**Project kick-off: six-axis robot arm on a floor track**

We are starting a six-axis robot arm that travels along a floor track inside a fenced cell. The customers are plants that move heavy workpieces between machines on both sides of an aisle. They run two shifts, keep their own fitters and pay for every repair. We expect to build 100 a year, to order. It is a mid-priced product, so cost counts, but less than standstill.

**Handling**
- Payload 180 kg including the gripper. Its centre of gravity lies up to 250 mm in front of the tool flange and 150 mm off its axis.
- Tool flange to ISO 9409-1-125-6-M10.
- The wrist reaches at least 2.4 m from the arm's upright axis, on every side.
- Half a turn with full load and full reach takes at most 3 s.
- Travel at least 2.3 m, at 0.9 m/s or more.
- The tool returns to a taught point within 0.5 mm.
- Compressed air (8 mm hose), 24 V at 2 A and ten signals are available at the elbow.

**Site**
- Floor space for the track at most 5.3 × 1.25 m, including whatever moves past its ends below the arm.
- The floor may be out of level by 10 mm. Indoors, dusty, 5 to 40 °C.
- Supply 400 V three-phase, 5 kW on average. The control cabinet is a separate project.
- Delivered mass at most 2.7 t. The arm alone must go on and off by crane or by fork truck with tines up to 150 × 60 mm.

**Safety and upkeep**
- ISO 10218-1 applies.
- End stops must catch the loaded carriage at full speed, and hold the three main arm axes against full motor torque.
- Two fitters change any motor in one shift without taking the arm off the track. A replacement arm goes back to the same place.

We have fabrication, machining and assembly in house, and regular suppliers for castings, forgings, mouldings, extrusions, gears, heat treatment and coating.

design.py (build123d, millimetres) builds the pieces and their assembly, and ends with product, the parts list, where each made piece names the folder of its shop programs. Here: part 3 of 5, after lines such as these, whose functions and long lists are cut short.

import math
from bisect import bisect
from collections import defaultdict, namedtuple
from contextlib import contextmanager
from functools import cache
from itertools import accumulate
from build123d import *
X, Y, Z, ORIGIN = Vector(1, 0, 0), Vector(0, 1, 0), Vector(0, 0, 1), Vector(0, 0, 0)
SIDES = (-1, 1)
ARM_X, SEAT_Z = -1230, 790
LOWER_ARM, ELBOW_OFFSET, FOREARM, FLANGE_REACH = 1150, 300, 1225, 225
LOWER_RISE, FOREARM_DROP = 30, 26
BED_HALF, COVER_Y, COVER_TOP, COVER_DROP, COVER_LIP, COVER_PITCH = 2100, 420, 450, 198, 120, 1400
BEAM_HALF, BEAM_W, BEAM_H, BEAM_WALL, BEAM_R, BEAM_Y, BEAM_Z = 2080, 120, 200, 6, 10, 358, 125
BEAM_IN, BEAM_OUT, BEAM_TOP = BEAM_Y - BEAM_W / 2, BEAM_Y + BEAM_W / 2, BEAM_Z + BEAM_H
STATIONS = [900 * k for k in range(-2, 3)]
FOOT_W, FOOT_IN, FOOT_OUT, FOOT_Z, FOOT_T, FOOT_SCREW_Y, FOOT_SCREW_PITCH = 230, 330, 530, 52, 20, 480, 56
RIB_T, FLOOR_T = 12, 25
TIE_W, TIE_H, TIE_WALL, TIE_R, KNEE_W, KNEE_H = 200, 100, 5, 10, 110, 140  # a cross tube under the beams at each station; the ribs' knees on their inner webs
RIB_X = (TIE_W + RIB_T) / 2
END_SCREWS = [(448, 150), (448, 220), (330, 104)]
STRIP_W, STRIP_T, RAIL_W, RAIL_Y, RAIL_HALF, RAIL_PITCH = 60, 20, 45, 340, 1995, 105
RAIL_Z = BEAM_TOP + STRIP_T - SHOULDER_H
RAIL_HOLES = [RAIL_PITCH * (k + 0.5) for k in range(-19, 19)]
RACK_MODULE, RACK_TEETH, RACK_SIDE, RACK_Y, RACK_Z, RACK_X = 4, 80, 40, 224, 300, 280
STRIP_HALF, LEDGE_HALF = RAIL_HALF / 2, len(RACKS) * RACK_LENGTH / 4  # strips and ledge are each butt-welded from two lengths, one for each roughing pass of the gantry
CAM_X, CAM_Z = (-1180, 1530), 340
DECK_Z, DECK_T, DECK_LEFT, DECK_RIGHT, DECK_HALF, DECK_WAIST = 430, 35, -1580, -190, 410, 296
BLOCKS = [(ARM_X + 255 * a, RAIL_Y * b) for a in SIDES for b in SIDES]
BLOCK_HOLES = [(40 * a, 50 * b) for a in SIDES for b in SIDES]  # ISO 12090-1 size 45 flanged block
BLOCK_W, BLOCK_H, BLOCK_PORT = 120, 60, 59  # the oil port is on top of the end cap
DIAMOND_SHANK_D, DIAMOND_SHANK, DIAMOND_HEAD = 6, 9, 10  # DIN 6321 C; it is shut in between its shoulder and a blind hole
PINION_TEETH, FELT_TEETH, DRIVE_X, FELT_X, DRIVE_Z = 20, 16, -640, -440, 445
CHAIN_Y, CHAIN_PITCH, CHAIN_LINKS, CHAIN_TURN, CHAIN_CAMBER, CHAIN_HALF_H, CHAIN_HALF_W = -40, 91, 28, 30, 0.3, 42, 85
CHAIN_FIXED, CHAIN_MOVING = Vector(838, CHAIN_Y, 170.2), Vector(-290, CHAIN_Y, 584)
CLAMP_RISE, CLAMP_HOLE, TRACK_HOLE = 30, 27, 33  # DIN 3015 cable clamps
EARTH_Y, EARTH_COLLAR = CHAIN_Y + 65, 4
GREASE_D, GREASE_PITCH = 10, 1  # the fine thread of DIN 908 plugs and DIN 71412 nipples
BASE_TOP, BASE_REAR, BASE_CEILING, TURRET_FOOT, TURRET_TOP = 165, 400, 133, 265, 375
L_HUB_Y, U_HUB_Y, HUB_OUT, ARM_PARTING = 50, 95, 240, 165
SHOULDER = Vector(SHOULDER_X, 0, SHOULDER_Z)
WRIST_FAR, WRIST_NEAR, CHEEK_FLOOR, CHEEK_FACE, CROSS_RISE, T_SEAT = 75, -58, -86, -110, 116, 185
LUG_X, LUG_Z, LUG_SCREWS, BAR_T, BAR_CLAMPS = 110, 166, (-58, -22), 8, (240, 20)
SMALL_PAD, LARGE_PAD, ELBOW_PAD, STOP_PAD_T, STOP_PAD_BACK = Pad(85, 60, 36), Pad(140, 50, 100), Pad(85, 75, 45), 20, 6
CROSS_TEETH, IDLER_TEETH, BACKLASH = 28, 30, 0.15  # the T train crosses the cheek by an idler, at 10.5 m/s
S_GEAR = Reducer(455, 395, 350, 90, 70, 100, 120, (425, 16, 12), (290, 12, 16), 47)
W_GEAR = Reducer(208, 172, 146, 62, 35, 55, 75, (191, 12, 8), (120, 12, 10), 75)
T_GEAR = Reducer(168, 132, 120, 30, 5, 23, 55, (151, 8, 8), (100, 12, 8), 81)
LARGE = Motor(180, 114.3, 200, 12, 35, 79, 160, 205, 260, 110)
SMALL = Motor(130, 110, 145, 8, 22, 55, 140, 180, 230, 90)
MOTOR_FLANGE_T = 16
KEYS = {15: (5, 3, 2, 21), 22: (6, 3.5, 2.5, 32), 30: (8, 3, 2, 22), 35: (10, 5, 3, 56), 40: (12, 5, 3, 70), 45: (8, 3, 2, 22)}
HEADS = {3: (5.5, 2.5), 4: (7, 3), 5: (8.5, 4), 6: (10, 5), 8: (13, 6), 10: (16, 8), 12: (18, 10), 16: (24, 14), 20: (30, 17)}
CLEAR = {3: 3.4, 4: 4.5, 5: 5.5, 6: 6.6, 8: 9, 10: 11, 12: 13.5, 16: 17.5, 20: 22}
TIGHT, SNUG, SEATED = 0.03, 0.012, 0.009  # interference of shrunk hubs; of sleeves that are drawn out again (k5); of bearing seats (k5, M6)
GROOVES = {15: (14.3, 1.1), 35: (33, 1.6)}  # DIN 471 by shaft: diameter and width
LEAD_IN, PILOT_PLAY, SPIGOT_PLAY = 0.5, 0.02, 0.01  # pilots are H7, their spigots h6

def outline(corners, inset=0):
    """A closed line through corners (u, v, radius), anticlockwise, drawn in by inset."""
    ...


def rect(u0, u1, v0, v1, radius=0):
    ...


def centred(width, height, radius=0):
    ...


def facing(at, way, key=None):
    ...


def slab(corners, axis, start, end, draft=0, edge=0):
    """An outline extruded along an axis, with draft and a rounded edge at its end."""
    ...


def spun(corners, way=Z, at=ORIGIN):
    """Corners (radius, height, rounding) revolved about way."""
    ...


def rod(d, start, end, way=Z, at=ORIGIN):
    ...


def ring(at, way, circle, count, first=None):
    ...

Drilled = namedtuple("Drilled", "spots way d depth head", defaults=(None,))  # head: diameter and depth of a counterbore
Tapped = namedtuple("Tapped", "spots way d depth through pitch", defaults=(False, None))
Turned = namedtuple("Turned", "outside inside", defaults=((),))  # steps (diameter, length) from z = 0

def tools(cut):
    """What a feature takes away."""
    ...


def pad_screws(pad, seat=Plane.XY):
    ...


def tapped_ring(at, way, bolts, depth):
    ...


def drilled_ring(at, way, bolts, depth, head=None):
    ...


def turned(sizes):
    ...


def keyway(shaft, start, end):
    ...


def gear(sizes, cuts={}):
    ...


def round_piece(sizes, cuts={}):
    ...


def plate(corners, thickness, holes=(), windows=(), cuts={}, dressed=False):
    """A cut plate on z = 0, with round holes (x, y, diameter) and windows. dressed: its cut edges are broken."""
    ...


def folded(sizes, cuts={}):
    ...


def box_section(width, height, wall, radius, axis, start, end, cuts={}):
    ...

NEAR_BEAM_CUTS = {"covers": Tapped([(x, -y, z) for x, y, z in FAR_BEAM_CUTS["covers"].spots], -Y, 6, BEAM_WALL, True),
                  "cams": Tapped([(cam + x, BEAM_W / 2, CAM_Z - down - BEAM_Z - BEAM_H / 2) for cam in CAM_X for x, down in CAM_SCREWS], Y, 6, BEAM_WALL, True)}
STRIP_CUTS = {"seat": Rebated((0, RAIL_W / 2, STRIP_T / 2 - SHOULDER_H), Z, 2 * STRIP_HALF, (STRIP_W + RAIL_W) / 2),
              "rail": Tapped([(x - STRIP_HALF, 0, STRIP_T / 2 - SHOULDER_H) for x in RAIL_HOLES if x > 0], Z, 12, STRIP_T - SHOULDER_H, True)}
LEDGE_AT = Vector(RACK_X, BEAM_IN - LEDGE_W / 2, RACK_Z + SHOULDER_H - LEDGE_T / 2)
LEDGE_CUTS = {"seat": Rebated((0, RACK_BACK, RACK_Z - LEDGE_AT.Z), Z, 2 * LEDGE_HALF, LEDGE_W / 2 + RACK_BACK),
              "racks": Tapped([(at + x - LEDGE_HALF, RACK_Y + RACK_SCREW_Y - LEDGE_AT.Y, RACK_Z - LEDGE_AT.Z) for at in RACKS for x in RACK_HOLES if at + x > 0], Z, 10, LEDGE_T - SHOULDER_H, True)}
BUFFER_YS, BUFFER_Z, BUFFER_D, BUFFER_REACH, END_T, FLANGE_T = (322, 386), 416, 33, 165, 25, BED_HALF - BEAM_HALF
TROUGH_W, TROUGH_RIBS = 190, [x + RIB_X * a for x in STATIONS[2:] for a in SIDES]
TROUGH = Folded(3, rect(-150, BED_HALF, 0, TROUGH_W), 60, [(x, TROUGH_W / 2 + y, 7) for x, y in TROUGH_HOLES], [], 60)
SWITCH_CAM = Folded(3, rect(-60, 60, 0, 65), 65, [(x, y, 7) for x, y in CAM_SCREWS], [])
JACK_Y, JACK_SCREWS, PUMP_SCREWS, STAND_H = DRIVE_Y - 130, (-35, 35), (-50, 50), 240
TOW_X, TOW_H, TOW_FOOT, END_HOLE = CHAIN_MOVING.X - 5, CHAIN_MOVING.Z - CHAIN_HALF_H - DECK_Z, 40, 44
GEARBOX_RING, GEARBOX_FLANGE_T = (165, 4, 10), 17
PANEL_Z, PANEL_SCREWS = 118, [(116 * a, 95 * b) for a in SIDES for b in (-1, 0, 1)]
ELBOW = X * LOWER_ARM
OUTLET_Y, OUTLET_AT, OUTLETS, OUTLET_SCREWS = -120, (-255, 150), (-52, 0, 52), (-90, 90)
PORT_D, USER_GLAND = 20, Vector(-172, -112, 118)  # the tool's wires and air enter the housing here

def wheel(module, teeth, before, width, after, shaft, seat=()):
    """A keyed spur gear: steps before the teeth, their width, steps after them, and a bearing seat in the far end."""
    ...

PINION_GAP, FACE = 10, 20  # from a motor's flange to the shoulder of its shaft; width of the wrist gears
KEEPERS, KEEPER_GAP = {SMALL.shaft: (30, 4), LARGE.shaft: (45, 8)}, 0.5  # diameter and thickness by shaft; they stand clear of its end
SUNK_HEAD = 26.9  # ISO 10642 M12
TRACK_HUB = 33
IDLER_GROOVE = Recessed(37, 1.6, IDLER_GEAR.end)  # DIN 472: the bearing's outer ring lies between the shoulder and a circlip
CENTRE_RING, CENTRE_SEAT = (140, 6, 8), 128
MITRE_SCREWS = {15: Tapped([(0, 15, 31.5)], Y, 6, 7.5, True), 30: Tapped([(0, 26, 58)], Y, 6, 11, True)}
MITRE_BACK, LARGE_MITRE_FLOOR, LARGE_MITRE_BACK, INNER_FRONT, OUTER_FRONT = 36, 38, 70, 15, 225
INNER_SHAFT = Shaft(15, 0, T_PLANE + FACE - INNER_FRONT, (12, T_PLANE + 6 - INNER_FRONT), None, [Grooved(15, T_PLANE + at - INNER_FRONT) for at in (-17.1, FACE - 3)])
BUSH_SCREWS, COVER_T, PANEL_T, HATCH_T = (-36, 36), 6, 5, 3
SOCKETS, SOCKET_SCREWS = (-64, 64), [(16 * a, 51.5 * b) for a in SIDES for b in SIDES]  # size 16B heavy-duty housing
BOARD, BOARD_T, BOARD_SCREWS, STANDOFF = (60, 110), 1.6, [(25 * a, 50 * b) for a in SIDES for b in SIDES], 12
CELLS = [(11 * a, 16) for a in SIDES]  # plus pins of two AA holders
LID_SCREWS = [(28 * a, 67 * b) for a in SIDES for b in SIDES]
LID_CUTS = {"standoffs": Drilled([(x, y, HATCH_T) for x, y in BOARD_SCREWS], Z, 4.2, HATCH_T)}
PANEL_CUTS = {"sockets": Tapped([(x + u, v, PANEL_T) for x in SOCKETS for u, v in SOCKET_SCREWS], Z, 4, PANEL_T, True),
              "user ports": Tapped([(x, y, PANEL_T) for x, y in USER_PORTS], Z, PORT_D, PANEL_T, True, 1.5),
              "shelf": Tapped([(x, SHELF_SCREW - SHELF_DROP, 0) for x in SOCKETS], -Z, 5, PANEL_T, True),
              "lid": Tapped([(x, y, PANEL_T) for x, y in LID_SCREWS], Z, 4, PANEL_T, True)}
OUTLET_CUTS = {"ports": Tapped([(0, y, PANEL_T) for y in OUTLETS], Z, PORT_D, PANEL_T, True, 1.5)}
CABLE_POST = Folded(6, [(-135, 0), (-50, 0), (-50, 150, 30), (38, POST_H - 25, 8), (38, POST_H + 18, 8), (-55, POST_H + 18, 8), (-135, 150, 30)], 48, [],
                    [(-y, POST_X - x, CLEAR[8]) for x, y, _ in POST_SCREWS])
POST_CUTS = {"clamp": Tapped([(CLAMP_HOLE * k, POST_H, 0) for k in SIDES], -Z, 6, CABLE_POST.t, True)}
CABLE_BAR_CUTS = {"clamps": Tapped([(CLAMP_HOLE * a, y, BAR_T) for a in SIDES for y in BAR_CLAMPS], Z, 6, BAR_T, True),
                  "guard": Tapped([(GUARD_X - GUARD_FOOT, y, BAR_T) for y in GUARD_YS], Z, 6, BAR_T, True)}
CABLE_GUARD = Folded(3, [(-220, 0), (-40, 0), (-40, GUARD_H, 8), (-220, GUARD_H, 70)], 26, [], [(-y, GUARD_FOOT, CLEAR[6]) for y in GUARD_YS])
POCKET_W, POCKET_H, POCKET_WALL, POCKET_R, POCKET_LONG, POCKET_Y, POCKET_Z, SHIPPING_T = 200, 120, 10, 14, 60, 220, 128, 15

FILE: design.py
def make_connector_panel():
    return plate(centred(254, 214, 8), PANEL_T, [(y, z, CLEAR[6]) for y, z in PANEL_SCREWS], [rect(x - 17.5, x + 17.5, -43, 43, 3) for x in SOCKETS] + [centred(BOARD[0] + 6, BOARD[1] + 8, 4)], PANEL_CUTS)


def make_battery_lid():
    return plate(centred(80, 150, 6), HATCH_T, [(x, y, CLEAR[4]) for x, y in LID_SCREWS], cuts=LID_CUTS)


def make_outlet_plate():
    return plate(centred(76, 206, 37), PANEL_T, [(0, y, CLEAR[5]) for y in OUTLET_SCREWS], cuts=OUTLET_CUTS)


def make_cable_post():
    return folded(CABLE_POST, POST_CUTS)


def make_cable_bar():
    notch = [(-38, ARM_PARTING + 42, 8), (3, ARM_PARTING + 18, 8), (3, ARM_PARTING - 18, 8), (-38, ARM_PARTING - 42, 8)]  # the lower arm's zeroing lug passes here
    return plate(rect(-38, 38, -76, BAR_CLAMPS[0] + 18, 8) + notch, BAR_T, [(0, y, CLEAR[8]) for y in LUG_SCREWS], cuts=CABLE_BAR_CUTS)


def make_cable_guard():
    return folded(CABLE_GUARD)


def make_shipping_foot():
    return plate(centred(124, 64, 10), SHIPPING_T, [(38 * a, 0, CLEAR[16]) for a in SIDES])


def make_shipping_strut():
    under = POCKET_Z - POCKET_H / 2
    return plate([(SHIPPING_T, -28), (165, -28, 15), (300, 45, 10), (300, under), (140, under), (SHIPPING_T, 22)], RIB_T)


def make_fork_pocket():
    return box_section(POCKET_W, POCKET_H, POCKET_WALL, POCKET_R, X, -POCKET_LONG / 2, POCKET_LONG / 2)


def make_lifting_eye():
    return plate([(-30, 0), (30, 0), (30, 68, 29), (-30, 68, 29)], SHIPPING_T, [(0, 37, 28)])


# ======================================================================== Bought parts
def solid_of(added, removed=()):
    with BuildPart() as part:
        add(list(added))
        for shape in removed:
            add(shape, mode=Mode.SUBTRACT)
    return part.part


def hexagon(flats, start, end):
    return slab([(spot.X, spot.Y) for spot in ring(ORIGIN, Z, flats / math.cos(math.pi / 6), 6, 0)], Z, start, end)


def make_screw(d, length):  # ISO 4762
    head, key = HEADS[d]
    return solid_of([spun([(0, -length), (d / 2 - 0.5, -length), (d / 2, 0.5 - length), (d / 2, 0), (head / 2, 0), (head / 2, 0.9 * d), (head / 2 - 0.1 * d, d), (0, d)])], [hexagon(key, 0.45 * d, d)])


def make_sunk_screw(d, length):  # ISO 10642
    return solid_of([spun([(0, -length), (d / 2 - 1.2, -length), (d / 2, 1.2 - length), (d / 2, (d - SUNK_HEAD) / 2), (SUNK_HEAD / 2, 0), (0, 0)])], [hexagon(8, -4.3, 0)])


def make_set_screw():  # ISO 4026
    return solid_of([turned(Turned([(6, 8)])).translate(-8 * Z)], [hexagon(3, -3, 0)])


HEXAGONS = {10: (16, 6.4, 8.4), 20: (30, 12.5, 18)}  # across flats, height of a head, of a nut


def hexagon_head(flats, height):
    r = flats / 2
    return hexagon(flats, 0, height) - spun([(r, 0), (flats, 0), (flats, height), (r, height), (1.2 * r, height - 0.16 * r), (1.2 * r, 0.16 * r)])


def make_bolt(d, length):  # ISO 4017
    return solid_of([hexagon_head(*HEXAGONS[d][:2]), spun([(0, -length), (d / 2 - 0.6, -length), (d / 2, 0.6 - length), (d / 2, 0), (0, 0)])])


def make_nut(d):  # ISO 4032
    flats, _, height = HEXAGONS[d]
    return solid_of([hexagon_head(flats, height)], [rod(d, 0, height)])


def make_circlip(shaft_d):  # DIN 471
    (groove, width), k = GROOVES[shaft_d], shaft_d / 15
    t, lugs = width - 0.1, [(9 * k, 2.4 * k * b, 0) for b in SIDES]
    return solid_of([rod(18 * k, 0, t, Z, -X * 0.4), *(rod(3.6 * k, 0, t, Z, lug) for lug in lugs)],
                    [rod(groove, 0, t), slab(rect(0, 12 * k, -0.7 * k, 0.7 * k), Z, 0, t), *(rod(1.7 * t, 0, t, Z, lug) for lug in lugs)])


def make_bore_circlip():  # DIN 472
    d, t, lugs = IDLER_GROOVE.d, IDLER_GROOVE.width - 0.1, [(15, 4.3 * b, 0) for b in SIDES]
    return solid_of([rod(d, 0, t) - rod(d - 5.4, 0, t, Z, X * 0.7), *(rod(5, 0, t, Z, lug) for lug in lugs)],
                    [slab(rect(0, d, -2, 2), Z, 0, t), *(rod(2.5, 0, t, Z, lug) for lug in lugs)])


SMALL_PAD_THREADS = Tapped(pad_screws(SMALL_PAD), -Z, 8, 10)


def make_stop_pad(pad):  # pad and steel back as one; the small one has threaded bushes, the others are screwed from the front
    holes = SMALL_PAD_THREADS if pad is SMALL_PAD else Drilled(pad_screws(pad, Plane.XY.offset(STOP_PAD_T)), Z, CLEAR[6], STOP_PAD_T, (11, STOP_PAD_T - STOP_PAD_BACK))
    return solid_of([slab(centred(pad.length, pad.width, 3), Z, 0, STOP_PAD_T, edge=1)], [tools(holes)])


def make_earth_stud():  # stud, hexagonal collar and nut as one
    return solid_of([rod(6, -11, 14), hexagon(13, 0, EARTH_COLLAR), hexagon(10, EARTH_COLLAR + 1, EARTH_COLLAR + 6)])


DOWEL_D, DOWEL_LENGTH, DIAMOND_LAND, DIAMOND_RELIEF = 12, 30, 2.5, 1


def make_dowel():  # ISO 2338
    return round_piece(Turned([(DOWEL_D, DOWEL_LENGTH)]))


def make_diamond_pin():  # DIN 6321 C: its head bears on two lands, at +X and -X, and is relieved across them
    r = DOWEL_D / 2
    with BuildPart() as part:
        add(turned(Turned([(DIAMOND_SHANK_D + SNUG, DIAMOND_SHANK), (DOWEL_D, DIAMOND_HEAD)])))
        with BuildSketch(Plane.XY.offset(DIAMOND_SHANK)):
            Circle(DOWEL_D)
            half = [(r, -DIAMOND_LAND / 2), (r, DIAMOND_LAND / 2), (0, r - DIAMOND_RELIEF)]
            add(Face(outline(half + [(-x, -y) for x, y in half])) & Face(Wire.make_circle(r - PILOT_PLAY / 2)), mode=Mode.SUBTRACT)
        extrude(amount=DIAMOND_HEAD, dir=Z, mode=Mode.SUBTRACT)
    return part.part


def make_standoff():
    return solid_of([rod(4.2, 0, STANDOFF)], [rod(3, 0, STANDOFF)])


def key_outline(shaft_d, at=0):  # DIN 6885 A; the smallest is of form B, which bears over its whole length: 122 MPa at the T drive's peak
    width, _, _, length = KEYS[shaft_d]
    half, radius = ((length - width) / 2, 0) if shaft_d == 15 else (length / 2, width / 2)
    return rect(-width / 2, width / 2, at - half, at + half, radius)


def make_key(shaft_d):  # x = 0 is the shaft's surface
    _, depth, over, _ = KEYS[shaft_d]
    return solid_of([slab(key_outline(shaft_d), X, -depth, over)])


def key_on(shaft_d, at):
    _, depth, over, _ = KEYS[shaft_d]
    return slab(key_outline(shaft_d, at), X, shaft_d / 2 - depth, shaft_d / 2 + over)


BEARINGS = {"6202": (15, 35, 11, 45), "6302": (15, 42, 13, 82), "6006": (30, 55, 13, 116), "3202": (15, 35, 15.9, 66), "6009": (45, 75, 16, 240), "6912": (60, 85, 13, 193)}
RACE_PLAY, RACE_END_PLAY = 0.02, 0.12  # balls and cage are one ring; the end play of a C3 bearing lies on both sides of it in the inner race


def make_bearing(number, part):
    bore, outside, width, _ = BEARINGS[number]
    middle, half = (bore + outside) / 4, (outside - bore) / 8

    def race(play, end_play):
        return spun(rect(middle - half - play, middle + half + play, width / 4 - end_play, width * 3 / 4 + end_play))

    if part == "cage":
        return solid_of([race(0, 0)])
    if part == "outer":
        return solid_of([spun(rect(middle + 0.03, outside / 2, 0, width))], [race(RACE_PLAY, RACE_PLAY)])
    return solid_of([spun(rect(bore / 2, middle, 0, width))], [race(RACE_PLAY, RACE_END_PLAY)])


def make_ring(bore, outside, width):
    return solid_of([spun(rect(bore / 2, outside / 2, 0, width))])


def make_lip_seal(bore, outside, width):
    a, b = bore / 2, (outside + TIGHT) / 2
    return solid_of([spun([(a + 1, 0), (b, 0), (b, width), (b - 2, width), (b - 2, 2), (a + 3, 2), (a + 3, width - 1), (a, width - 2)])])


def make_o_ring(spigot):  # squeezed 15%
    with BuildPart() as part:
        Torus(spigot / 2 - 0.7, 1)
    return part.part


def make_face_o_ring(bore, cord):
    with BuildPart() as part:
        Torus((bore + cord) / 2, cord / 2)
    return part.part


def make_mitre(module, teeth, face, back, hub, shaft_d):
    """A stock mitre gear; its apex is the origin, and a tooth lies on +X."""
    cone, lean = module * teeth / math.sqrt(2), math.sqrt(0.5)
    inner, virtual = 1 - face / cone, teeth * math.sqrt(2)

    def corner(height, share=1):
        return (cone + height) * lean * share, (cone - height) * lean * share

    def gap(share):
        def spot(height, side):
            roll = math.acos(min(cone * math.cos(math.radians(20)) / (cone + height), 1))
            half = math.pi / 2 / virtual + BACKLASH / cone - math.tan(math.radians(20)) + math.radians(20) + math.tan(roll) - roll
            r, z = corner((cone + height) * math.cos(half) - cone, share)
            return Vector(r, side * (cone + height) * math.sin(half) * share, z)
        heights = [k * module for k in (-1.25, -0.5, 0.1, 0.7, 1.3)]
        return Wire.make_polygon([spot(h, -1) for h in heights] + [spot(h, 1) for h in heights[::-1]])

    toe, heel = corner(-1.7 * module, inner), corner(-1.7 * module)
    recess = [(shaft_d / 2, LARGE_MITRE_FLOOR), (22.5, LARGE_MITRE_FLOOR), (22.5, toe[1])] if shaft_d > 15 else [(shaft_d / 2, toe[1])]
    blank = spun([*recess, toe, corner(module, inner), corner(module), heel, (hub / 2, heel[1]), (hub / 2, back), (shaft_d / 2, back)])
    one = Solid.make_loft([gap(inner - 0.05), gap(1.05)], ruled=True)
    return solid_of([blank], [keyway(shaft_d, 0, back), tools(MITRE_SCREWS[shaft_d]), [one.rotate(Axis.Z, 360 * (k + 0.5) / teeth) for k in range(teeth)]])


# ---- Servo motors: the flange lies on z = 0, the shaft points up, the sockets face +X
def power_socket(sizes):
    return Vector(sizes.flange / 2 + 20, 0, 30 - sizes.stator)


def encoder_socket(sizes):
    return Vector(sizes.encoder / 2 + 18, 0, -(sizes.brake + sizes.length) / 2)


def socket_boss(mouth, d):
    return [slab(rect(-d / 2 - 5, d / 2 + 5, mouth.Z - d / 2 - 5, mouth.Z + d / 2 + 5, 4), X, mouth.X - 28, mouth.X - 14), rod(d, -15, 0, X, mouth)]


def motor_frame(sizes):
    half, notch = sizes.flange / 2 - 3, sizes.circle / math.sqrt(8) - HEADS[sizes.screw][0] / 2 - 4
    quarter = [(half, notch - 4, 4), (notch, notch, 9), (notch - 4, half, 4)]
    return [(*tuple(Vector(x, y).rotate(Axis.Z, 90 * k))[:2], r) for k in range(4) for x, y, r in quarter]


def make_stator(sizes):
    r = (sizes.pilot - SPIGOT_PLAY) / 2
    return solid_of([slab(centred(sizes.flange, sizes.flange, 14), Z, -MOTOR_FLANGE_T, 0), slab(motor_frame(sizes), Z, -sizes.stator, -MOTOR_FLANGE_T), *socket_boss(power_socket(sizes), 26),
                     spun([(0, 0), (r, 0), (r, 2.2), (r - 1.65, 2.2), (r - 1.65, 4.8), (r, 4.8), (r, 6.5), (r - 0.5, 7), (0, 7)])],
                    [rod(sizes.shaft + 0.06, -sizes.stator, 7), rod(sizes.flange / 2 + 1, 14.8 - sizes.stator, -24.8), rod(2 * sizes.shaft + 0.06, -18.03, -1.97), rod(sizes.shaft + 8.06, -2, 7),
                     tools(drilled_ring(ORIGIN, Z, (sizes.circle, 4, sizes.screw), MOTOR_FLANGE_T))])


END_HOLES = {sizes: Tapped([Z * sizes.reach], Z, sizes.screw, depth) for sizes, depth in ((LARGE, 28), (SMALL, 19))}  # DIN 332 centre holes
DRAW_GRIP, DRAW_SEAL_T = 30, 1.5


def make_rotor(sizes):
    return solid_of([rod(sizes.shaft, -sizes.brake - 10, sizes.reach), rod(sizes.flange / 2, 15 - sizes.stator, -25), rod(sizes.shaft + 8, -1.9, PINION_GAP),
                     key_on(sizes.shaft, PINION_GAP + 4 + KEYS[sizes.shaft][3] / 2)], tools(END_HOLES[sizes]))


def make_motor_bearing(sizes):
    return solid_of([spun(rect(sizes.shaft / 2 + 0.03, sizes.shaft, -18, -2))])


def make_brake(sizes):
    return solid_of([slab(motor_frame(sizes), Z, -sizes.stator, -sizes.brake, 2, 2)], [rod(sizes.shaft + 0.5, -sizes.brake, 0)])


def make_encoder(sizes):
    r = sizes.encoder / 2
    return solid_of([spun([(0, -sizes.length), (r - 3, -sizes.length, 9), (r, -sizes.brake), (0, -sizes.brake)]), *socket_boss(encoder_socket(sizes), 19)], [rod(sizes.shaft + 0.5, -sizes.brake - 12, 0)])


# ---- Reducers: the output face lies on z = 0, the rest below it
def main_bearings(sizes, play=0):
    """The two rows of balls that hold the carrier in the case, as plain rings"""
    r = sizes.output / 2
    return [spun(rect(r - 1, r + 3 + play, z - 4 - play, z + 4 + play)) for z in (-16, 10 - sizes.rear)]


def o_ring_seats(sizes):
    """The groove of the rear spigot; the wrist unit can be mounted by its front spigot too."""
    return [-sizes.seat - 10] + [10 - sizes.front] * (sizes is W_GEAR)


def make_reducer_case(sizes, sunk=False):
    a, b, c = sizes.output / 2 + 0.04, (sizes.body - SPIGOT_PLAY) / 2, sizes.flange / 2
    nose = [(a, -sizes.front)] if sunk else [(b, -sizes.front), (b, -8), (b - 1, -7), (a, -7)]
    return solid_of([spun([(a, -sizes.rear), (b - 1, -sizes.rear), (b, 1 - sizes.rear), (b, -sizes.seat), (c, -sizes.seat), (c, -sizes.front, 2), *nose])],
                    [tools(drilled_ring(-Z * sizes.front, Z, sizes.case_ring, sizes.seat - sizes.front, (14, 8) if sunk else None)), main_bearings(sizes, 0.04),
                     *(spun(rect(b - 1.65, c, z - 1.3, z + 1.3)) for z in o_ring_seats(sizes))])


def output_holes(sizes):
    return drilled_ring(ORIGIN, Z, sizes.output_ring, sizes.rear) if sizes is W_GEAR else tapped_ring(ORIGIN, Z, sizes.output_ring, 2 * sizes.output_ring[2] + 2)


def make_reducer_carrier(sizes):
    a, r = sizes.bore / 2, (sizes.output - SPIGOT_PLAY) / 2
    back = [(a, -sizes.rear)]
    if sizes is W_GEAR:  # with the race of the input's bearing
        back = [(a, -24.95), (a + 8.05, -24.95), (a + 8.05, -45.05), (a, -45.05), *back]
    if sizes is T_GEAR:
        back = [(a, -19.95), (20.05, -19.95), (20.05, -32.05), (a, -32.05), (a, -37.97), (21.03, -37.97), (21.03, -48.03), (a, -48.03), *back]
    if sizes is S_GEAR:  # with the tube that guards the cables
        top = BASE_TOP + 2 - TURRET_TOP
        back = [(a, top), (49, top), (50, top + 1), (50, -90.15), (88.05, -90.15), (88.05, -105.05), (80.05, -105.05), (80.05, -sizes.rear)]
    return solid_of([spun([*back, (r, -sizes.rear), (r, -0.5), (r - 0.5, 0), (a, 0)]), *main_bearings(sizes)], [tools(output_holes(sizes))])


CENTRE_HOLES = tapped_ring(-Z * CENTRE_SEAT, -Z, CENTRE_RING, 18)


def make_s_input():
    return solid_of([rod(160, -CENTRE_SEAT, -90.2), rod(176, -105, -90.2), rod(115.98, -CENTRE_SEAT - 10, -CENTRE_SEAT)], [rod(101, -150, 0), tools(CENTRE_HOLES)])


def make_input_gear(sizes, motor_back):  # a screw draws it against the end of the motor's shaft
    end, floor, shoulder = 15 - motor_back, LARGE.reach - motor_back, -sizes.rear - 3
    return solid_of([spun([(0, end), (25, end), (26, end + 1), (26, shoulder), (19, shoulder), (19, -8), (0, -8)])],
                    [rod(LARGE.shaft + 0.01, end, floor), keyway(LARGE.shaft, end, floor - 8), rod(CLEAR[12], floor, 0), rod(20, floor + DRAW_GRIP, 0)])


def make_hollow_input():
    return solid_of([rod(W_GEAR.bore - 0.1, -W_GEAR.rear, -8), rod(W_GEAR.bore + 16, -45, -25)], [rod(45, -W_GEAR.rear, 0), keyway(45, -W_GEAR.rear, 0)])


T_OUTPUT = T_SEAT + T_GEAR.seat


def make_t_input():
    tip = CROSS_RISE + INNER_FRONT - T_OUTPUT
    return solid_of([rod(T_GEAR.bore - 0.1, CROSS_RISE + MITRE_BACK - T_OUTPUT, -6), rod(40, -32, -20), rod(15 + SEATED, tip, -50), key_on(15, tip + INNER_SHAFT.keys[0])])


def make_t_input_bearing():
    return solid_of([spun(rect(T_GEAR.bore / 2 - 0.02, 21, -48, -38))])


# ---- Track drive: the gearbox's flange lies on z = 0, its motor faces -X
GEARBOX_INPUT, PINION_DROP = Vector(125, 0, 100), DRIVE_Z - RACK_Z
GEARBOX_MOTOR_HOLES, PINION_HOLE = tapped_ring(GEARBOX_INPUT, X, (LARGE.circle, 4, 12), 22), Tapped([-Z * (PINION_DROP - 0.5)], -Z, 12, 24)


def make_gearbox():
    z = GEARBOX_INPUT.Z
    return solid_of([slab(centred(150, 150, 12), Z, 0, GEARBOX_FLANGE_T), rod(129.96, -12, 0), rod(100, -70, 0), spun([(0, 15), (68, 15), (68, 235, 55), (0, 235)]),
                     rod(96, 0, 100, X, Z * z), rod(150, 70, 100, X, Z * z), slab(rect(-90, 90, z - 90, z + 90, 14), X, 95, GEARBOX_INPUT.X)],
                    [rod(50.06, -70, 140), rod(100.06, 20, 55), rod(LARGE.pilot, -10, 0, X, GEARBOX_INPUT), rod(60.06, -99.1, 0, X, GEARBOX_INPUT), tools(GEARBOX_MOTOR_HOLES), tools(drilled_ring(Z * GEARBOX_FLANGE_T, Z, GEARBOX_RING, GEARBOX_FLANGE_T))])


def make_gearbox_output():
    seat = RACK_SIDE + TRACK_HUB
    return solid_of([rod(50, seat - PINION_DROP, 139.8), rod(100, 20.05, 54.95), rod(40 + TIGHT, 0.5 - PINION_DROP, 0), key_on(40, seat / 2 - PINION_DROP)], [tools(PINION_HOLE)])


def make_gearbox_input():
    return solid_of([rod(60, 12, 99)], [rod(LARGE.shaft + 0.02, 0, LARGE.reach), keyway(LARGE.shaft, 0, LARGE.reach)])


RAIL_H, CAP_T = 38, 4
RAIL_SECTION = [(RAIL_W / 2, 0), (RAIL_W / 2, 12), (17, 17), (17, 24), (RAIL_W / 2, 29), (RAIL_W / 2, 34), (18, RAIL_H)]


def rail_section(play=0):
    half = [(y + play, z + play * (z > 30) - play * (z < 30)) for y, z in RAIL_SECTION]
    return half + [(-y, z) for y, z in half[::-1]]


def make_rail():
    return solid_of([slab(rail_section(), X, -RAIL_HALF, RAIL_HALF)], [tools(Drilled([(x, 0, RAIL_H) for x in RAIL_HOLES], Z, 14, RAIL_H, (20, 17)))])


def make_rail_cap():
    return solid_of([rod(20, 0, CAP_T)])


BLOCK_THREADS = Tapped([(x, y, BLOCK_H) for x, y in BLOCK_HOLES], Z, 12, 20, True)


def make_block():  # the end cap leads the oil from its port to the ball tracks of both sides
    port = X * BLOCK_PORT
    ways = [rod(8, BLOCK_H - 1.2, BLOCK_H, Z, port), rod(4, 45, BLOCK_H, Z, port), rod(3, -22, 22, Y, port + Z * 47), *(rod(2.5, 33, 47, Z, port + Y * 20 * b) for b in SIDES)]
    return solid_of([slab(rect(-43, 43, 10, BLOCK_H - 3, 3), X, -70, 70), slab(rect(-BLOCK_W / 2, BLOCK_W / 2, 40, BLOCK_H, 1), X, -49, 49), rod(14, 50, BLOCK_H, Z, port)],
                    [slab(rail_section(0.04), X, -71, 71), tools(BLOCK_THREADS), *ways])


def make_buffer():  # body, lock ring, rod and steel button as one, with the rod out
    return solid_of([rod(BUFFER_D, -END_T, BUFFER_REACH - 60), rod(40, 0, 6.5), rod(10, 0, BUFFER_REACH - 5), spun([(0, BUFFER_REACH - 10), (12.5, BUFFER_REACH - 10), (12.5, BUFFER_REACH, 1), (0, BUFFER_REACH)])])


def make_switch():
    return solid_of([rod(18, CAM_Z + 5 - DECK_Z, 12), hexagon(24, 0, 4), rod(12, 12, 22)])


def make_felt_axle():
    low = RACK_Z + 5 - DECK_Z
    return solid_of([rod(12, low, 0), rod(24, low + 30.4, -DECK_T), rod(20, low - 3, low)], [rod(8, -10, 0), rod(3, low + 15, 0), rod(2, -7, 7, X, Z * (low + 16))])


def make_felt_pinion():
    return gear(wheel(RACK_MODULE, FELT_TEETH, [], 30, [], 12.1)._replace(shaft=0))


def make_oil_elbow():
    return solid_of([rod(8, -7, 0), slab(centred(12, 12, 2), Z, 0, 13), rod(9, 0, 16, X, Z * 7)], [rod(2.5, -7, 8), rod(2.5, 0, 16, X, Z * 7)])


def make_grease_nipple():  # DIN 71412 A
    return solid_of([rod(GREASE_D, -6, 0), hexagon(11, 0, 4), spun([(0, 4), (3.5, 4), (2.4, 7.5), (3.3, 10, 1), (2, 12), (0, 12)])])


def make_grease_plug():  # DIN 908
    return solid_of([rod(GREASE_D, -8, 0), rod(14, 0, 3)], [hexagon(5, -2, 3)])

OIL_PORTS = (-24, 0, 24)


def make_distributor():
    return solid_of([slab(centred(110, 24, 8), Z, 0, 18), *(rod(14, -30, 30, Y, (x, 0, 9)) for x in OIL_PORTS)], [rod(CLEAR[6], 0, 18, Z, X * 45 * a) for a in SIDES])


# ---- Oil pump: the back of its lid lies on y = 0
PUMP_HOLES = Tapped([(x, 0, STAND_H - 13) for x in PUMP_SCREWS], Y, 6, 13)
PUMP_SOCKET, PUMP_OUTLET = Vector(-62, -40, 275), Vector(-75, -85, STAND_H - 13)


def make_pump_head():
    return solid_of([slab(rect(-75, 95, -118, 0, 10), Z, 216, STAND_H), slab(rect(-52, 52, -108, -14, 8), Z, STAND_H, 352, 1, 5), rod(12, 0, 12, X, PUMP_SOCKET),
                     spun([(0, 0), (16, 0), (16, 16, 3), (0, 16)], Z, (74, -97, STAND_H))],  # filler cap
                    [tools(PUMP_HOLES), slab(rect(-40, 40, 262, 322, 4), Y, -110, -104)])


def make_pump_panel():
    return solid_of([slab(rect(-40, 40, 262, 322, 4), Y, -107, -104)])


def make_pump_tank():
    return solid_of([slab(rect(-71, 71, -114, -4, 14), Z, 216, 50, 1, 6)], [slab(rect(-68, 68, -111, -7, 11), Z, 216, 53, 1, 4)])


def make_pump_gauge():
    return solid_of([rod(10, STAND_H, 258, Z, (76, -60, 0)), rod(42, -72, -48, Y, (76, 0, 276))])


# ---- Energy chain: pins on the inner cheeks at x = 0, eyes in the outer cheeks
def chain_cheeks(inner, at, reach):
    """Both side plates round the pivot at x = at, as far as x = reach."""
    h, w = CHAIN_HALF_H, CHAIN_HALF_W
    tip, shapes = at - math.copysign(h, reach - at), []
    for side in SIDES:
        y0, y1 = (w - 14, w - 7.2) if inner else (w - 6.9, w)
        cheek = slab([(reach, -h), (reach, h), (tip, h, h), (tip, -h, h)], Y, side * y0, side * y1)
        shapes += [cheek + rod(24, y1, w, Y * side, X * at) if inner else cheek - rod(24.3, 0, w + 1, Y * side, X * at)]
    return shapes


def make_chain_link():  # without the lugs that end its swing at both ends
    h, w = CHAIN_HALF_H, CHAIN_HALF_W
    web = [(18, -h), (73, -h), (48, -18), (48, 18), (73, h), (18, h), (43, 18), (43, -18)]
    return solid_of([*chain_cheeks(True, 0, 46), *chain_cheeks(False, CHAIN_PITCH, 45), *(slab(web, Y, side * (w - 14), side * w) for side in SIDES),
                     *(slab(rect(20, 71, 32.5 * side - 3, 32.5 * side + 3), Y, 15 - w, w - 15) for side in SIDES),
                     *(slab(rect(34, 57, 32.5 * side - 3, 32.5 * side + 3), Y, 10 - w, w - 10) for side in SIDES)])


def make_chain_end(inner):
    h, w = CHAIN_HALF_H, CHAIN_HALF_W
    floor = -h - 0.2 * (not inner)
    return solid_of([*chain_cheeks(inner, 0, -100), slab(rect(-100, -34, 16 - w, w - 16), Z, floor, floor + 6), slab(rect(-w, w, floor, 32), X, -100, -76)],
                    [rod(TRACK_BUNDLE, -101, -70, X), *(rod(CLEAR[6], -50, 0, Z, (-END_HOLE, TRACK_HOLE * b, 0)) for b in SIDES)])


TRACK_BUNDLE, MAIN_BUNDLE, ARM_BUNDLE, BRANCH_BUNDLE, USER_BUNDLE, SWITCH_BUNDLE = 47, 27, 22.5, 19, 14, 10
CLAMP_H = {CLAMP_HOLE: 52, TRACK_HOLE: 62}


def make_clamp(bore, hole=CLAMP_HOLE):  # both halves as one
    return solid_of([slab(centred(2 * hole + 16, 30, 3), Z, 0, CLAMP_H[hole])], [rod(bore, -16, 16, Y, Z * CLAMP_RISE), *(rod(CLEAR[6], 0, CLAMP_H[hole], Z, X * hole * a) for a in SIDES)])


def make_hose_clip():
    return solid_of([rod(6, -8, 0), slab(centred(10, 10, 2), Z, 0, 12)], [rod(4, -6, 6, X, Z * 7)])


def make_cable_bush():  # both halves as one
    return solid_of([spun([(0, -4), (24.7, -4), (24.7, 0), (44, 0), (44, 7, 2), (24, 7, 3), (22, 24, 3), (0, 24)])], [rod(ARM_BUNDLE, -4, 24), *(rod(CLEAR[6], 0, 7, Z, X * x) for x in BUSH_SCREWS)])


def make_socket():
    return solid_of([slab(centred(44, 114, 4), Z, 0, 5), slab(centred(40, 92, 5), Z, 5, 28), slab(centred(33, 82, 3), Z, -12, 0)], [rod(CLEAR[4], 0, 5, Z, (x, y, 0)) for x, y in SOCKET_SCREWS])


HOOD_EXIT = Vector(0, -68, 62)


def make_hood(gland):  # without its locking clip
    return solid_of([slab(centred(46, 98, 8), Z, 16, 88, 1, 6), rod(gland, 0, 24, Y, HOOD_EXIT)], [slab(centred(40, 92, 5), Z, 16, 28)])


PORT_THREAD, USER_MOUTH, AIR_MOUTH, AIR_BARREL, AIR_ARM = 10, 22, 20, 13, Vector(18, 0, 15)
CAP_SIDE = [(0, 0), (18, 0), (18, 5), (15, 5), (15, 24, 3), (0, 24)]


def make_port_cap():
    return solid_of([rod(PORT_D, -PORT_THREAD, 0), spun(CAP_SIDE)])


def make_air_cap():
    return solid_of([spun(CAP_SIDE)], [rod(PORT_D, 0, PORT_THREAD + 2)])


def make_user_socket():
    return solid_of([rod(PORT_D, -PORT_THREAD, 0), hexagon(25, 0, 5), rod(23, 5, USER_MOUTH)])


def make_air_inlet():
    return solid_of([rod(PORT_D, -PORT_THREAD, 0), hexagon(24, 0, 6), rod(15, 6, AIR_MOUTH)], [rod(6, -PORT_THREAD, AIR_MOUTH)])


def make_air_outlet():
    return solid_of([rod(PORT_D, -AIR_BARREL, 0), hexagon(24, 0, 6), rod(17, 6, 24), rod(14, -AIR_ARM.X, 0, X, AIR_ARM)], [rod(6.5, -AIR_BARREL, AIR_ARM.Z + 4), rod(6, -AIR_ARM.X, 0, X, AIR_ARM)])


def make_user_gland():
    return solid_of([rod(PORT_D, -PORT_THREAD, 0), hexagon(24, 0, 5), spun([(0, 5), (11, 5), (11, 24, 4), (0, 24)])], [rod(USER_BUNDLE, -PORT_THREAD, 24)])


def make_battery_board():
    return plate(centred(*BOARD), BOARD_T, [(x, y, 3.2) for x, y in BOARD_SCREWS] + [(x + u, y - v, 2.64) for x, y in CELLS for u, v in ((6, 2.75), (-6, 49.25))])


# ======================================================================== Frames of the links
ARM = Pos(ARM_X, 0, SEAT_Z)
LOWER = ARM * Pos(SHOULDER) * Rot(0, -LOWER_RISE, 0)
UPPER = LOWER * Pos(ELBOW) * Rot(0, LOWER_RISE - FOREARM_DROP, 0)
WRIST = UPPER * Pos(-FOREARM, 0, ELBOW_OFFSET)
BEND = WRIST * Rot(0, FOREARM_DROP, 0)
UNFOLDED = {"U": 86}  # the forearm leaves its shipping position first
FLOOR, DECK = Location(), Pos(0, 0, DECK_Z - DECK_T)


def on(frame, at, way=Z, key=None):
    return frame * facing(at, way, key).location


def point(frame, at=ORIGIN):
    return (frame * Pos(Vector(at))).position


def direction(frame, way=Z):
    return point(frame, way) - point(frame)


def in_mesh(teeth, axis, toward, mate_teeth, mate_axis, mate_toward, mate_key):
    """Where a gear's key points when its teeth lie in its mate's gaps; toward: from each axis to the pitch point."""
    off = mate_toward.get_signed_angle(mate_key, mate_axis) * math.copysign(1, axis.cross(toward).dot(mate_axis.cross(mate_toward)))
    return toward.rotate(Axis(ORIGIN, axis), (off * mate_teeth + 180) / teeth)


def chain_pins(turns):
    pins = [(CHAIN_FIXED.X, CHAIN_FIXED.Z)]
    for heading in accumulate(turns):
        pins.append((pins[-1][0] + CHAIN_PITCH * math.cos(math.radians(heading)), pins[-1][1] + CHAIN_PITCH * math.sin(math.radians(heading))))
    return pins


def chain_turns(travel):
    """How far each pin of the chain is turned, with the carriage at this travel."""
    start, span = 4, 6
    for _ in range(300):
        turns = [min(max(k - start, 0), 1) * (CHAIN_CAMBER + (CHAIN_TURN - CHAIN_CAMBER) * min(max(start + span + 1 - k, 0), 1)) for k in range(CHAIN_LINKS)]
        x, z = chain_pins(turns)[-1]
        start += (CHAIN_MOVING.X + travel - x) / (4 * CHAIN_PITCH)
        span += (z - CHAIN_MOVING.Z) / (CHAIN_LINKS * CHAIN_PITCH)
    return turns


# ======================================================================== Book-keeping of copies, bodies, joins and order
PLACES, BODIES, JOINS, STEPS, SCREW_SIZES, JOINTS, COUPLES, DRIVES = defaultdict(list), defaultdict(list), [], [[]], {}, [], [], []
NAMED, WHERE, STOPS = {}, {}, []


def copy_of(piece, body, place):
    PLACES[piece].append(place)
    name = f"{piece}-{len(PLACES[piece])}"
    BODIES[body].append(name)
    WHERE[name] = place
    return name


def put(names, way, travel=150):
    STEPS[-1].append({"put": names, "from": way, "travel": travel} if STEPS[-1] else {"put": names})
    return names


def fit(piece, body, place, way=None, travel=150, **joins):
    """One copy as one step; it comes along its own Z unless a way is given."""
    name, = put([copy_of(piece, body, place)], direction(place) if way is None else way, travel)
    JOINS.extend([name, other, how] for how, others in joins.items() for other in ([others] if isinstance(others, str) else others))
    return name


@contextmanager
def group(name, way, travel):
    STEPS.append([])
    yield
    steps = STEPS.pop()
    first = not STEPS[-1]
    STEPS[-1] += [{"group": name, "steps": steps}, {"put": ["@" + name]} if first else {"put": ["@" + name], "from": way, "travel": travel}]


def screws(body, frame, holes, grip, length, round_about=None, way_in=None, kind="Screw", travel=0):
    """Cap screws (12.9) or bolts into tapped holes, through grip millimetres of work; all are torqued, with medium thread locker.
    Under an overhang they come in sideways, toward round_about or by way_in."""
    piece = f"{kind} M{holes.d}x{length}"
    SCREW_SIZES[piece] = (holes.d, length)
    names, way = [copy_of(piece, body, on(frame, Vector(spot) + holes.way * grip, holes.way)) for spot in holes.spots], direction(frame, holes.way)
    if round_about is None and way_in is None:
        return put(names, way, travel or length + 5)
    for name in names:
        aside = way_in or [way.cross(point(WHERE[name]) - round_about).cross(way).normalized() * 450]
        STEPS[-1].append({"put": [name], "path": [way * (length + 3), *aside]})


def hinge(name, parent, body, place, reach=None, **more):
    JOINTS.append({"name": name, "type": "hinge", "on": parent, "moves": body, "at": point(place), "axis": direction(place), **({"range": reach} if reach else {}), **more})


def spins(body, parent, place, share=None):
    """A shaft that turns all round."""
    if share:
        hinge(share, parent, share, place)
    hinge(body, share or parent, body, place)


def couple(follows, drive, ratio, between, **more):
    COUPLES.append({"follows": follows, "drive": drive, "ratio": ratio, "between": between, **more})


def bearing(number, place, inner_body, outer_body, way, travel=60, cage_body=None):
    parts = (("inner", inner_body), ("outer", outer_body), ("cage", cage_body or inner_body))
    return put([copy_of(f"Bearing {number} {part}", body, place) for part, body in parts], way, travel)[:2]


def pressed(*pairs):
    JOINS.extend([a, b, "press"] for a, b in pairs)


def key_in(shaft_copy, body, d, at):
    place = WHERE[shaft_copy] * Pos(d / 2, 0, at)
    return fit("Small key" if d == 15 else "Large key", body, place, direction(place, X), 8, press=shaft_copy)  # a P9 seat, drawn at its nominal width


def motor(axis, size, body, place, key, rated, peak, speed, past=None):
    """A servo with its brake and encoder; its rotor is a body of its own, whose key points along key. past: the axis that its shaft runs through."""
    share = past and f"{axis} rotor with {past}"
    turned_place = Plane(point(place), x_dir=key, z_dir=direction(place)).location
    parts = put([copy_of(f"{size} motor {part}", body, place) for part in ("stator", "brake", "encoder")]
                + [copy_of(f"{size} motor rotor", axis + " rotor", turned_place), copy_of(f"{size} motor bearing", share or axis + " rotor", place)], -direction(place), 120)
    if axis != "track":
        STEPS[-1].append({"put": [copy_of(size + " O-ring", body, place * Pos(0, 0, 3.5))], "in_place": "opened"})  # stretched over the pilot
    NAMED[axis + " motor"], NAMED[axis + " encoder"] = parts[0], parts[2]
    spins(axis + " rotor", body, place, share)
    DRIVES.append({"joint": axis, "by": [parts[0], parts[3]], "rated": rated, "peak": peak, "speed": speed, "brake": True, **({"with": past} if past else {})})
    return parts[3]


def grease(body, frame, *ports):
    """A nipple in the first port of a gear room, and plugs in the others."""
    for k, (spot, way) in enumerate((spot, port.way) for port in ports for spot in port.spots):
        fit("Grease plug" if k else "Grease nipple", body, on(frame, spot, way, way.cross(Z) if 0.1 < abs(way.Z) < 0.9 else None), travel=20)


def set_screw(hub, body, shaft_d, hole):
    fit("Set screw", body, on(WHERE[hub], (0, shaft_d / 2 + 8, hole.spots[0][2]), Y), travel=12)
    return hub


def pinion_on(axis, rotor, sizes):
    body, end, t = axis + " rotor", WHERE[rotor] * Pos(0, 0, sizes.reach + KEEPER_GAP), KEEPERS[sizes.shaft][1]
    pinion = fit(axis + " pinion", body, WHERE[rotor] * Pos(0, 0, PINION_GAP))
    if sizes is LARGE:
        fit("Large keeper", body, end)
        fit("Countersunk screw", body, end * Pos(0, 0, t))
    else:
        fit("Small keeper", body, end)
        screws(body, WHERE[rotor], END_HOLES[sizes], KEEPER_GAP + t, 20, travel=80)
    return pinion


def mitre_on(spindle, body, place, shaft_d):
    return set_screw(fit("Small mitre gear" if shaft_d == 15 else "Large mitre gear", body, place, -direction(place)), body, shaft_d, MITRE_SCREWS[shaft_d])


def circlip_on(spindle, body, groove):
    piece = "Circlip" if groove.shaft == 15 else "Large circlip"
    STEPS[-1].append({"put": [copy_of(piece, body, WHERE[spindle] * Pos(0, 0, groove.at + 0.05))], "in_place": "opened"})


def pads_on(piece, body, frame, seats, cuts):
    for k, seat in enumerate(seats, 1):
        fit(piece, body, frame * seat.location, travel=30)
        screws(body, frame, cuts[f"pad {k}"], STOP_PAD_BACK, 16, travel=35)


def clamp(name, piece, body, place, hole=CLAMP_HOLE, length=60):
    NAMED[name] = fit(piece, body, place, travel=40)
    screws(body, place, Tapped([X * hole * a for a in SIDES], Z, 6, 0), CLAMP_H[hole], length)


# ======================================================================== Assembly of the track
def build_bed():
    feet = [on(FLOOR, (x, FOOT_SCREW_Y * b, 0), Z, X * b) for x in STATIONS for b in SIDES]
    NAMED["floor plates"] = put([copy_of("Floor plate", "bed", foot) for foot in feet], Z)
    corners = [(a, b) for a in SIDES for b in SIDES]

    def crosswise(a, b, x, thickness):
        return on(FLOOR, (a * (x + thickness * (a != b)), 0, 0), X * b, Y * b)

    def butted(piece, at, half, way, beam):
        first = fit(piece, "bed", Pos(at - X * half), way, weld=beam)
        return first, fit(piece, "bed", Pos(at + X * half), way, weld=[beam, first])

    with group("bed", Z, 300):  # MAG welded
        soles = put([copy_of("Foot plate", "bed", foot * Pos(0, 0, FOOT_Z)) for foot in feet], Z)
        ribs = [fit("Cross rib", "bed", on(FLOOR, (x + RIB_X * a - RIB_T / 2, 0, 0), X), Z, weld=soles[2 * k:2 * k + 2]) for k, x in enumerate(STATIONS) for a in SIDES]
        ties = [fit("Cross tube", "bed", Pos(x, 0, BEAM_Z - TIE_H / 2), weld=ribs[2 * k:2 * k + 2] + soles[2 * k:2 * k + 2]) for k, x in enumerate(STATIONS)]
        beams = {b: fit(piece, "bed", Pos(0, BEAM_Y * b, BEAM_Z + BEAM_H / 2), travel=200, weld=ribs + ties) for b, piece in zip(SIDES, ("Near beam", "Far beam"))}
        strips = {b: butted("Rail strip", Vector(0, RAIL_Y * b, BEAM_TOP + STRIP_T / 2), STRIP_HALF, Z, beams[b]) for b in SIDES}
        ledges = butted("Rack ledge", LEDGE_AT, LEDGE_HALF, -Y, beams[1])
        for a, b in corners:
            flange = fit("Beam flange", "bed", crosswise(a, b, BEAM_HALF, FLANGE_T), X * a, weld=beams[b])
            for at, out in (((BEAM_HALF * a, BEAM_OUT * b, 185), Y * b), ((BEAM_HALF * a, 400 * b, BEAM_Z), -Z)):
                fit("Flange gusset", "bed", on(FLOOR, at, out.cross(X * a), -X * a) * Pos(0, 0, -RIB_T / 2), out, weld=[beams[b], flange])
    row = [foot * Pos(FOOT_SCREW_PITCH * k, 0, 0) for foot in feet for k in (-1, 0, 1)]
    put([copy_of("Nut", "bed", place * Pos(0, 0, FOOT_Z + FOOT_T)) for place in row], Z)
    screws("bed", FLOOR, Tapped([point(place) for place in row[1::3]], Z, 20, 0), FLOOR_T + 110, 110, kind="Bolt")  # levelling screws
    screws("bed", FLOOR, Tapped([point(place) for place in row[0::3] + row[2::3]], Z, 20, 0), 131, 130, kind="Bolt")  # holding down
    for b in SIDES:
        rail = fit("Rail", "bed", Pos(0, RAIL_Y * b, RAIL_Z))
        for strip in strips[b]:
            screws("bed", WHERE[strip], STRIP_CUTS["rail"], 21, 35)
        pressed(*((cap, rail) for cap in put([copy_of("Rail cap", "bed", WHERE[rail] * Pos(x, 0, RAIL_H - CAP_T)) for x in RAIL_HOLES], Z, 20)))
    fit("Rack", "bed", Pos(RACK_X, RACK_Y, RACK_Z))
    for ledge in ledges:
        screws("bed", WHERE[ledge], LEDGE_CUTS["racks"], RACK_SIDE, 55)
    for x in CAM_X:
        fit("Switch cam", "bed", on(FLOOR, (x, -BEAM_IN, CAM_Z), Y))
    screws("bed", WHERE[beams[-1]], NEAR_BEAM_CUTS["cams"], SWITCH_CAM.t, 12)
    fit("Trough", "bed", Pos(0, CHAIN_Y - TROUGH_W / 2, BEAM_Z))
    screws("bed", FLOOR, Tapped([(x, CHAIN_Y + TRACK_HOLE * b, BEAM_Z) for x in TROUGH_RIBS[3:] for b in SIDES], Z, 6, 0), TROUGH.t, 12)
    for name, x in zip(("inlet clamp", "trough clamp"), TROUGH_RIBS):
        clamp(name, "Track cable clamp", "bed", on(FLOOR, (x, CHAIN_Y, BEAM_Z + TROUGH.t), Z, Y), TRACK_HOLE, 75)
    NAMED["bed earth"] = fit("Earth stud", "bed", Pos(TROUGH_RIBS[1], EARTH_Y, BEAM_Z + TROUGH.t))
    for x, y in BLOCKS[::-1]:
        fit("Runner block", "carriage", Pos(x, y, RAIL_Z), -X, 1300)
    for a, b in corners:
        fit("End plate", "bed", crosswise(a, b, BED_HALF, END_T), X * a)
        for y, z in END_SCREWS:
            screws("bed", FLOOR, Tapped([(BEAM_HALF * a, y * b, z)], -X * a, 20, 0), 0, 65, way_in=[Y * b * 200] if z > BEAM_Z else [-Z * 55, X * a * 250])
        put([copy_of("Nut", "bed", on(FLOOR, ((BED_HALF + END_T) * a, y * b, z), X * a)) for y, z in END_SCREWS], X * a)
        for y in BUFFER_YS:
            fit("Buffer", "bed", on(FLOOR, (BED_HALF * a, y * b, BUFFER_Z), -X * a), travel=40)
